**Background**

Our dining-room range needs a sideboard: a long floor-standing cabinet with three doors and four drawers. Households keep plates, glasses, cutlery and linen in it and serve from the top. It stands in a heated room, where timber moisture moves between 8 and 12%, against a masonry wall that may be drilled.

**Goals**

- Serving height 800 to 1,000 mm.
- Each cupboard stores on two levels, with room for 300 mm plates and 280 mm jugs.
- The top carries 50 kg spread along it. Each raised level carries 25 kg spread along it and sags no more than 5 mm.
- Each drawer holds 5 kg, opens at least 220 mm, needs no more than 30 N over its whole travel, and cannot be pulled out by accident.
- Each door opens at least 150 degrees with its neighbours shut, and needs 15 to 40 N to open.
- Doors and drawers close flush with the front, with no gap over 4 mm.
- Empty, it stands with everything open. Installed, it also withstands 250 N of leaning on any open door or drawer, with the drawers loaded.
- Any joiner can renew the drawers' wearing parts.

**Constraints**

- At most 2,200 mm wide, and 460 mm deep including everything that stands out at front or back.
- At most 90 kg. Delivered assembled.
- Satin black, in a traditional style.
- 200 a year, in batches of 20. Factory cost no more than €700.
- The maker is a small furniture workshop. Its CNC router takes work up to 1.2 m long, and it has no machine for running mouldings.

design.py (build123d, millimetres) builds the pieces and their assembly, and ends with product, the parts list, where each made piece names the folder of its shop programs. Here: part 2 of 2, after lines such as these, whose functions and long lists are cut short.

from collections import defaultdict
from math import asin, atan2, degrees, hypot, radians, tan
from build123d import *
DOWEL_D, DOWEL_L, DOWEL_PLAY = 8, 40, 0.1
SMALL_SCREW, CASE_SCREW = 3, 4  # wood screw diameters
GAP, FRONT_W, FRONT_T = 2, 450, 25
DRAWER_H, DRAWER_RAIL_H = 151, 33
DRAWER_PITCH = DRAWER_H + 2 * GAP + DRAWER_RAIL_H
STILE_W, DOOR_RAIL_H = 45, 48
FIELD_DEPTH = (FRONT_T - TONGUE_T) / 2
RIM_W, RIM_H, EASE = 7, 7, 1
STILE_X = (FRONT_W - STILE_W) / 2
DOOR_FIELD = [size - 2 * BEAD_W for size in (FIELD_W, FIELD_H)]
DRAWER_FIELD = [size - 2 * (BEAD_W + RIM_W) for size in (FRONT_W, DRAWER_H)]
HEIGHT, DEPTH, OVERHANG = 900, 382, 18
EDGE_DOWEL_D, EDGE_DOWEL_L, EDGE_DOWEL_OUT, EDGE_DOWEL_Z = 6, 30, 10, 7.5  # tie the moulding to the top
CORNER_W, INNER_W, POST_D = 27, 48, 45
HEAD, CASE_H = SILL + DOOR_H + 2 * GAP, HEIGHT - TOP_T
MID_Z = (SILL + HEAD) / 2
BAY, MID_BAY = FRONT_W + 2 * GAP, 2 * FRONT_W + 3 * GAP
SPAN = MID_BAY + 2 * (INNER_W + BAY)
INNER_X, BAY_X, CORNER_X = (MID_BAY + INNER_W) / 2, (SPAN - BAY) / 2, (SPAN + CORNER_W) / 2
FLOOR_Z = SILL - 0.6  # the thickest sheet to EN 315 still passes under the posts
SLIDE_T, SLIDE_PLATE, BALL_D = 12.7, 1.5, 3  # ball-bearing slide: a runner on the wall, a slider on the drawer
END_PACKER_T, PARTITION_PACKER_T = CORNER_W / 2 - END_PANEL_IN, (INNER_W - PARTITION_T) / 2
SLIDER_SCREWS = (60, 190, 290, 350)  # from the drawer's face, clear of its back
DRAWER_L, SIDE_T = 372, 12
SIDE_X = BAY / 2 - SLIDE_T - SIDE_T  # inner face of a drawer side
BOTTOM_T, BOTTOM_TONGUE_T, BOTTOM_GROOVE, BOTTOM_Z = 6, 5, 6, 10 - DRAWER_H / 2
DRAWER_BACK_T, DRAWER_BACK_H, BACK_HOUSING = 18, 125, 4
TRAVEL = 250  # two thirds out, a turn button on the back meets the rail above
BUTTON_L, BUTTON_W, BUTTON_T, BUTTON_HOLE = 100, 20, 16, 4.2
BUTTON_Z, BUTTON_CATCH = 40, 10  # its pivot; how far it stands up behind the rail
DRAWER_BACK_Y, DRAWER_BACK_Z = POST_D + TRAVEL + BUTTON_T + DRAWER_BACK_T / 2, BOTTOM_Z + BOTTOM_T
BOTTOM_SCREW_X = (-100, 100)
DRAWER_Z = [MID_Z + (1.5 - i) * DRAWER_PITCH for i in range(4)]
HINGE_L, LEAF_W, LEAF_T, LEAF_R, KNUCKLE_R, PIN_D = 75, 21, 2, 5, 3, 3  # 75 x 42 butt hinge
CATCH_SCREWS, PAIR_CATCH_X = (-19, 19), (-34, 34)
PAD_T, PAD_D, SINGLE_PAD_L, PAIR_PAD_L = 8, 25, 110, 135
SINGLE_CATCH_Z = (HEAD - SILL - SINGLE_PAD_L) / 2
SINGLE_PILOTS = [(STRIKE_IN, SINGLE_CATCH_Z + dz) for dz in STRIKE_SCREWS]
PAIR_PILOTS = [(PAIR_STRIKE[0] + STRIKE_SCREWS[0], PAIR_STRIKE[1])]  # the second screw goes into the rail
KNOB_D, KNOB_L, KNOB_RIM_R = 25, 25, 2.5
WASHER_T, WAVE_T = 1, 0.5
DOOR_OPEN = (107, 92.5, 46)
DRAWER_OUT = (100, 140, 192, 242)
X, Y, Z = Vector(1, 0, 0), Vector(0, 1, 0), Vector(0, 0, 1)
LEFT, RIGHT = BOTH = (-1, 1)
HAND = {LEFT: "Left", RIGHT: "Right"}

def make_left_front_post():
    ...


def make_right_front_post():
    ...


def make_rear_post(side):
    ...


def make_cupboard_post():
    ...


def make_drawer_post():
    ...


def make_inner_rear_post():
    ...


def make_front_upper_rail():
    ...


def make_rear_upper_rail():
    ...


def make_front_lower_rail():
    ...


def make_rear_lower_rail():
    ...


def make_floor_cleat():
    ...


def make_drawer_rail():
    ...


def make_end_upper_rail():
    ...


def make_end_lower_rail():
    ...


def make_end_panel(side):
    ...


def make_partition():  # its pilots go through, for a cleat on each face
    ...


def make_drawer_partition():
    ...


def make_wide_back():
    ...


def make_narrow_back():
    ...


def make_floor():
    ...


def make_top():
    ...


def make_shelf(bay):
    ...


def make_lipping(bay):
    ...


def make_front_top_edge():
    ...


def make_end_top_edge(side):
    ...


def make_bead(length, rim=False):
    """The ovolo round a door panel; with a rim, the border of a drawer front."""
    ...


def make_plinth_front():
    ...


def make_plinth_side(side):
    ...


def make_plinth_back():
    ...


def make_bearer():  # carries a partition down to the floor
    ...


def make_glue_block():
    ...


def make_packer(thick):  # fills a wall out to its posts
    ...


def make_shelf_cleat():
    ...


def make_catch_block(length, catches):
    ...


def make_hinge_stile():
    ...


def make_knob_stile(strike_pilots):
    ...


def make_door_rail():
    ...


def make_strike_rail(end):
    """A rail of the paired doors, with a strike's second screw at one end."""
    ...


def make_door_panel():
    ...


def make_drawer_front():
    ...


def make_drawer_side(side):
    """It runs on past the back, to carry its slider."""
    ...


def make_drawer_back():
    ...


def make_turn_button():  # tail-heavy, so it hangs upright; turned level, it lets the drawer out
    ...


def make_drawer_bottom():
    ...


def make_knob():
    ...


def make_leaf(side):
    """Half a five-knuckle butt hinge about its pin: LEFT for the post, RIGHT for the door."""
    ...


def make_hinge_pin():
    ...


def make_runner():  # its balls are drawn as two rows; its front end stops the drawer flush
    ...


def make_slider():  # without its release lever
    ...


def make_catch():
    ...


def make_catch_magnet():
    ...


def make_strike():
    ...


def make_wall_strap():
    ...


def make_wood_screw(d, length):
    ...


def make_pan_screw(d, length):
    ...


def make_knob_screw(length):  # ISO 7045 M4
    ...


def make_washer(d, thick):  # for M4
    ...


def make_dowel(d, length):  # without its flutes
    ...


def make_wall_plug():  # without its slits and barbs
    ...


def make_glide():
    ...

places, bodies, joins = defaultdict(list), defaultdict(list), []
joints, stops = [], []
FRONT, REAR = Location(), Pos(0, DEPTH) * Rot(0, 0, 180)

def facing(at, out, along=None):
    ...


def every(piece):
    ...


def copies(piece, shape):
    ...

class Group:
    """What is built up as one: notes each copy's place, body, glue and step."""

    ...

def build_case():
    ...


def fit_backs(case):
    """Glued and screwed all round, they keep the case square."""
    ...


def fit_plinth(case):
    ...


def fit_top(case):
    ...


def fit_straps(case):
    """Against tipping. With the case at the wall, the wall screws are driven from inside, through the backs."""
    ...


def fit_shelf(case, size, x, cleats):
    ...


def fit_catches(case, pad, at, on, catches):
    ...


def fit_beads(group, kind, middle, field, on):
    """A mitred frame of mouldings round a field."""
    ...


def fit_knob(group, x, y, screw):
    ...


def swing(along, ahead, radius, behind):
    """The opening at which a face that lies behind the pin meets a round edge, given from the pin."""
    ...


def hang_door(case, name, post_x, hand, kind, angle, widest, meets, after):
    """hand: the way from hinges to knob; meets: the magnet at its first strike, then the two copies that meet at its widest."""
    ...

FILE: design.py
def fit_button(hung, drawer, back):
    """It is screwed on in the open drawer; the wave washer keeps it as it is turned."""
    name, seat = f"button of {drawer.name}", drawer.at * facing((0, DRAWER_BACK_Y - DRAWER_BACK_T / 2, BUTTON_Z), -Y, Z)
    turning, pivot = Group(name, name, seat), Group(name, drawer.body, seat)
    button = turning.put("Turn button", FRONT)
    for piece, z in ("Washer", 0), ("Wave washer", WASHER_T), ("Button screw", WASHER_T + WAVE_T):
        pivot.put(piece, Pos(0, 0, BUTTON_T + z))
    for group, dip in (turning, [Z * -2 * BUTTON_CATCH]), (pivot, []):
        hung.steps += [{"put": step["put"], "path": [*dip, Y * -TRAVEL, Z * DRAWER_PITCH]} for step in group.steps]
    joints.append({"name": name, "type": "hinge", "on": drawer.body, "moves": name, "at": seat.position,
                   "axis": Y, "holds_by": button + back})
    return button


def hang_drawer(name, z, out, runner, rail_above):
    drawer, hung = Group(name, name, Pos(BAY_X, -out, z)), Group(name)
    back = drawer.put("Drawer back", Pos(0, DRAWER_BACK_Y, DRAWER_BACK_Z))
    sides = []
    for s in BOTH:
        sides += drawer.put(f"{HAND[s]} drawer side", Pos(s * SIDE_X, 0), X * s, glue=back)
    front = drawer.put("Drawer front", FRONT, Z, DRAWER_H + 10, glue=sides)
    drawer.put("Drawer bottom", Pos(0, 0, BOTTOM_Z), Y, DRAWER_L)
    drawer.put("Bottom screw", [facing((x, DRAWER_BACK_Y, BOTTOM_Z), -Z) for x in BOTTOM_SCREW_X])
    # The upright borders cross the grain, and are glued over their middle 75 only
    fit_beads(drawer, "drawer border", (0, RIM_H, 0), DRAWER_FIELD, front)
    fit_knob(drawer, 0, RIM_H, "Drawer knob screw")
    for s in BOTH:
        seat = facing((s * (SIDE_X + SIDE_T), 0, 0), X * s, Y)
        drawer.put("Slider", seat)
        drawer.put("Slider screw", [seat * Pos(y, 0, SLIDE_PLATE) for y in SLIDER_SCREWS])
    hung.take(drawer, -Y, DRAWER_L)
    joints.append({"name": name, "type": "slide", "on": "case", "moves": name, "at": [BAY_X, 0, z],
                   "axis": -Y, "range": [-out, TRAVEL - out]})
    stops.append({"joint": name, "at": -out, "between": front + [runner]})
    stops.append({"joint": name, "at": TRAVEL - out, "between": fit_button(hung, drawer, back) + [rail_above]})
    return hung.steps


if __name__ == "__main__":
    case = build_case()
    fit_backs(case)
    fit_plinth(case)
    fit_top(case)
    fit_straps(case)
    for s, on, z in zip(BOTH, ("Floor", "Front upper rail"), (FLOOR_Z, HEAD)):
        jamb = facing((-INNER_X - INNER_W / 2, 0, MID_Z + s * SINGLE_CATCH_Z), -X, Z)
        fit_catches(case, "Single catch block", jamb, "Cupboard post", [0])
        fit_catches(case, "Pair catch block", facing((0, 0, z), Z * -s, X * -s), on, PAIR_CATCH_X)
    fit_shelf(case, "Narrow", -BAY_X, ["Shelf cleat-1", "Shelf cleat-4"])
    fit_shelf(case, "Wide", 0, ["Shelf cleat-2", "Shelf cleat-3"])

    doors_shut = {name: -angle for name, angle in zip(("left door", "middle door", "right door"), DOOR_OPEN)}
    drawers_shut = {f"drawer {i + 1}": -out for i, out in enumerate(DRAWER_OUT)}
    rim_in, rim_out = KNOB_D / 2 - KNOB_RIM_R, KNOB_L - KNOB_RIM_R - KNUCKLE_R
    hang_door(case, "left door", -SPAN / 2, RIGHT, "Single", DOOR_OPEN[0],
              swing(CORNER_W + GAP / 2, -KNUCKLE_R, 0, KNUCKLE_R),
              ["Catch magnet-1", "Hinge stile-1", "Left front post-1"], {})
    hang_door(case, "middle door", -MID_BAY / 2, RIGHT, "Pair", DOOR_OPEN[1],
              swing(INNER_W + 1.5 * GAP + STILE_W / 2 - rim_in, rim_out, KNOB_RIM_R, KNUCKLE_R + FIELD_DEPTH),
              ["Catch magnet-2", "Door panel-2", "Knob-1"], {"left door": -DOOR_OPEN[0]})
    hang_door(case, "right door", MID_BAY / 2, LEFT, "Pair", DOOR_OPEN[2],
              swing((GAP + FRONT_W) / 2 + STILE_X - rim_in, rim_out, KNOB_RIM_R, KNUCKLE_R),
              ["Catch magnet-5", "Knob-3", "Drawer rail-2"], drawers_shut)
    rails_above = every("Front upper rail") + every("Drawer rail")
    for steps in reversed(list(map(hang_drawer, drawers_shut, DRAWER_Z, DRAWER_OUT, every("Runner"), rails_above))):
        case.steps += steps  # the lowest drawer goes in first

    assembly = Compound(children=[
        *copies("Left front post", make_left_front_post()),  # Left front post
        *copies("Right front post", make_right_front_post()),  # Right front post
        *copies("Left rear post", make_rear_post(LEFT)),  # Left rear post
        *copies("Right rear post", make_rear_post(RIGHT)),  # Right rear post
        *copies("Cupboard post", make_cupboard_post()),  # Cupboard post
        *copies("Drawer post", make_drawer_post()),  # Drawer post
        *copies("Inner rear post", make_inner_rear_post()),  # Inner rear post
        *copies("Front upper rail", make_front_upper_rail()),  # Front upper rail
        *copies("Rear upper rail", make_rear_upper_rail()),  # Rear upper rail
        *copies("Front lower rail", make_front_lower_rail()),  # Front lower rail
        *copies("Rear lower rail", make_rear_lower_rail()),  # Rear lower rail
        *copies("Drawer rail", make_drawer_rail()),  # Drawer rail
        *copies("End upper rail", make_end_upper_rail()),  # End upper rail
        *copies("End lower rail", make_end_lower_rail()),  # End lower rail
        *copies("Left end panel", make_end_panel(LEFT)),  # Left end panel
        *copies("Right end panel", make_end_panel(RIGHT)),  # Right end panel
        *copies("Partition", make_partition()),  # Partition
        *copies("Drawer partition", make_drawer_partition()),  # Drawer partition
        *copies("Wide back", make_wide_back()),  # Wide back
        *copies("Narrow back", make_narrow_back()),  # Narrow back
        *copies("Floor", make_floor()),  # Floor
        *copies("Floor cleat", make_floor_cleat()),  # Floor cleat
        *copies("Top", make_top()),  # Top
        *copies("Front top edge", make_front_top_edge()),  # Front top edge
        *copies("Left top edge", make_end_top_edge(LEFT)),  # Left top edge
        *copies("Right top edge", make_end_top_edge(RIGHT)),  # Right top edge
        *copies("Plinth front", make_plinth_front()),  # Plinth front
        *copies("Left plinth", make_plinth_side(LEFT)),  # Left plinth
        *copies("Right plinth", make_plinth_side(RIGHT)),  # Right plinth
        *copies("Plinth back", make_plinth_back()),  # Plinth back
        *copies("Bearer", make_bearer()),  # Bearer
        *copies("Glue block", make_glue_block()),  # Glue block
        *copies("Wide shelf", make_shelf(MID_BAY)),  # Wide shelf
        *copies("Narrow shelf", make_shelf(BAY)),  # Narrow shelf
        *copies("Wide lipping", make_lipping(MID_BAY)),  # Wide lipping
        *copies("Narrow lipping", make_lipping(BAY)),  # Narrow lipping
        *copies("End packer", make_packer(END_PACKER_T)),  # End packer
        *copies("Partition packer", make_packer(PARTITION_PACKER_T)),  # Partition packer
        *copies("Shelf cleat", make_shelf_cleat()),  # Shelf cleat
        *copies("Runner", make_runner()),  # Runner
        *copies("Single catch block", make_catch_block(SINGLE_PAD_L, [0])),  # Single catch block
        *copies("Pair catch block", make_catch_block(PAIR_PAD_L, PAIR_CATCH_X)),  # Pair catch block
        *copies("Hinge stile", make_hinge_stile()),  # Hinge stile
        *copies("Single knob stile", make_knob_stile(SINGLE_PILOTS)),  # Single knob stile
        *copies("Pair knob stile", make_knob_stile(PAIR_PILOTS)),  # Pair knob stile
        *copies("Door rail", make_door_rail()),  # Door rail
        *copies("Left strike rail", make_strike_rail(LEFT)),  # Left strike rail
        *copies("Right strike rail", make_strike_rail(RIGHT)),  # Right strike rail
        *copies("Door panel", make_door_panel()),  # Door panel
        *copies("Level door bead", make_bead(DOOR_FIELD[0])),  # Level door bead
        *copies("Upright door bead", make_bead(DOOR_FIELD[1])),  # Upright door bead

        *copies("Drawer front", make_drawer_front()),  # Drawer front
        *copies("Level drawer border", make_bead(DRAWER_FIELD[0], rim=True)),  # Level drawer border
        *copies("Upright drawer border", make_bead(DRAWER_FIELD[1], rim=True)),  # Upright drawer border
        *copies("Left drawer side", make_drawer_side(LEFT)),  # Left drawer side
        *copies("Right drawer side", make_drawer_side(RIGHT)),  # Right drawer side

        *copies("Drawer back", make_drawer_back()),  # Drawer back
        *copies("Drawer bottom", make_drawer_bottom()),  # Drawer bottom
        *copies("Slider", make_slider()),  # Slider
        *copies("Turn button", make_turn_button()),  # Turn button
        *copies("Knob", make_knob()),  # Knob
        *copies("Post leaf", make_leaf(LEFT)),  # Post leaf
        *copies("Door leaf", make_leaf(RIGHT)),  # Door leaf
        *copies("Hinge pin", make_hinge_pin()),  # Hinge pin
        *copies("Catch", make_catch()),  # Catch
        *copies("Catch magnet", make_catch_magnet()),  # Catch magnet
        *copies("Strike", make_strike()),  # Strike
        *copies("Dowel", make_dowel(DOWEL_D, DOWEL_L)),  # Dowel
        *copies("Edge dowel", make_dowel(EDGE_DOWEL_D, EDGE_DOWEL_L)),  # Edge dowel
        *copies("Glide", make_glide()),  # Glide
        *copies("Wall strap", make_wall_strap()),  # Wall strap
        *copies("Strap screw", make_pan_screw(3.9, 32)),  # Strap screw
        *copies("Wall screw", make_pan_screw(4.2, 38)),  # Wall screw
        *copies("Wall plug", make_wall_plug()),  # Wall plug
        *copies("Button screw", make_pan_screw(3.9, 32)),  # Button screw
        *copies("Catch screw", make_pan_screw(2.9, 19)),  # Catch screw
        *copies("Strike screw", make_wood_screw(SMALL_SCREW, 16)),  # Strike screw
        *copies("Hinge screw", make_wood_screw(SMALL_SCREW, 20)),  # Hinge screw
        *copies("Bottom screw", make_wood_screw(SMALL_SCREW, 20)),  # Bottom screw
        *copies("Back screw", make_wood_screw(SMALL_SCREW, 20)),  # Back screw
        *copies("Runner screw", make_wood_screw(SMALL_SCREW, 25)),  # Runner screw
        *copies("End runner screw", make_wood_screw(SMALL_SCREW, 16)),  # End runner screw
        *copies("Slider screw", make_wood_screw(SMALL_SCREW, 12)),  # Slider screw
        *copies("Partition screw", make_wood_screw(SMALL_SCREW, 35)),  # Partition screw
        *copies("Cleat screw", make_wood_screw(SMALL_SCREW, 35)),  # Cleat screw
        *copies("Plinth screw", make_wood_screw(CASE_SCREW, 40)),  # Plinth screw
        *copies("Case screw", make_wood_screw(CASE_SCREW, 50)),  # Case screw
        *copies("Door knob screw", make_knob_screw(35)),  # Door knob screw
        *copies("Drawer knob screw", make_knob_screw(30)),  # Drawer knob screw
        *copies("Washer", make_washer(12, WASHER_T)),  # Washer
        *copies("Wave washer", make_washer(9, WAVE_T)),  # Wave washer
    ])

    catch, hinge = "magnetic cabinet catch 46 x 17 x 14, slotted, 15 N", "loose-pin brass butt hinge 75 x 42 x 2, bronzed"
    slide = "single-extension ball-bearing slide 350 x 35 x 12.7, travel 255 or more, release lever, no detent"
    dark = "blackened steel"
    bought = {
        "Post leaf": {"bought": hinge, "material": "brass", "finish": dark},
        "Door leaf": {"bought": hinge, "material": "brass", "finish": dark},
        "Hinge pin": {"bought": hinge, "material": "steel", "finish": dark},
        "Runner": {"bought": slide, "material": "steel", "finish": "zinc steel"},
        "Slider": {"bought": slide, "material": "steel", "finish": "zinc steel"},
        "Catch": {"bought": catch, "material": "aluminium", "finish": "copper", "grams": 12},
        # A ferrite magnet between two steel pole plates
        "Catch magnet": {"bought": catch, "material": "steel", "finish": "zinc steel", "grams": 15},
        "Strike": {"bought": "strike plate 52 x 12 for a magnetic catch", "material": "steel", "finish": "zinc steel"},
        "Dowel": {"bought": "fluted beech dowel 8 x 40", "material": "beech", "finish": "beech"},
        "Edge dowel": {"bought": "fluted beech dowel 6 x 30", "material": "beech", "finish": "beech"},
        "Glide": {"bought": "self-adhesive floor glide 35 x 25 x 2", "material": "PA6", "finish": "black plastic"},
        "Wall strap": {"bought": "nylon anti-tip strap 150 x 20 x 2", "material": "PA6", "finish": "black plastic"},
        "Strap screw": {"bought": "TAPPING 3.9x32"},
        "Wall screw": {"bought": "TAPPING 4.2x38"},
        "Wall plug": {"bought": "nylon wall plug 6 x 30", "material": "PA6", "finish": "grey plastic"},
        "Button screw": {"bought": "TAPPING 3.9x32"},
        "Catch screw": {"bought": "TAPPING 2.9x19"},
        "Strike screw": {"bought": "WOOD 3x16"},
        "Hinge screw": {"bought": "WOOD 3x20", "finish": dark},
        "Bottom screw": {"bought": "WOOD 3x20"},
        "Back screw": {"bought": "WOOD 3x20"},
        "Runner screw": {"bought": "WOOD 3x25"},
        "End runner screw": {"bought": "WOOD 3x16"},
        "Slider screw": {"bought": "WOOD 3x12"},
        "Partition screw": {"bought": "WOOD 3x35"},
        "Cleat screw": {"bought": "WOOD 3x35"},
        "Plinth screw": {"bought": "WOOD 4x40"},
        "Case screw": {"bought": "WOOD 4x50"},
        "Door knob screw": {"bought": "ISO7045 M4x35"},
        "Drawer knob screw": {"bought": "ISO7045 M4x30"},
        "Washer": {"bought": "large washer 4.3 x 12 x 1, ISO 7093", "material": "steel", "finish": "zinc steel"},
        "Wave washer": {"bought": "DIN137 M4"},
    }
    plywood = ("Top", "Floor", "Partition", "Drawer partition", "Left end panel", "Right end panel",
               "Wide back", "Narrow back", "Wide shelf", "Narrow shelf", "Door panel", "Drawer bottom")
    # Case, doors and drawers are sanded and sprayed after gluing; the paint is listed piece by piece
    made = {name: {"folder": name.lower().replace(" ", "_"), "finish": "black paint",
                   "material": "plywood" if name in plywood else "mahogany"} for name in places if name not in bought}
    made["Knob"].update(material="brass C360", finish="brass")

    product = {
        "name": "Sideboard with three doors and four drawers",
        "yearly": 200,
        "pieces": made | bought,
        "bodies": bodies,
        "joins": joins,
        "joints": joints,
        "stops": stops,
        "order": case.steps,
        "carries": [{"on": ["Top-1"], "newtons": 500}, {"on": ["Floor-1"], "newtons": 400},
                    {"on": ["Wide shelf-1"], "newtons": 250}, {"on": ["Narrow shelf-1"], "newtons": 250},
                    *({"on": [bottom], "newtons": 50} for bottom in every("Drawer bottom"))],
        "spec": {"size": [None, None, HEIGHT],
                 "loads": [{"on": "Drawer front-4", "newtons": 250, "way": -Z},  # leaning on an open drawer or door
                           {"on": "Pair knob stile-1", "newtons": 250, "way": -Z}]},
        "show": [{"move": drawers_shut, "seconds": 1.3},
                 {"move": doors_shut, "seconds": 1.7},
                 {"move": {"left door": 0, "middle door": 10, "right door": 55}, "seconds": 1.7},
                 {"move": {"right door": 0} | dict.fromkeys(drawers_shut, 0), "seconds": 1.5}],
    }
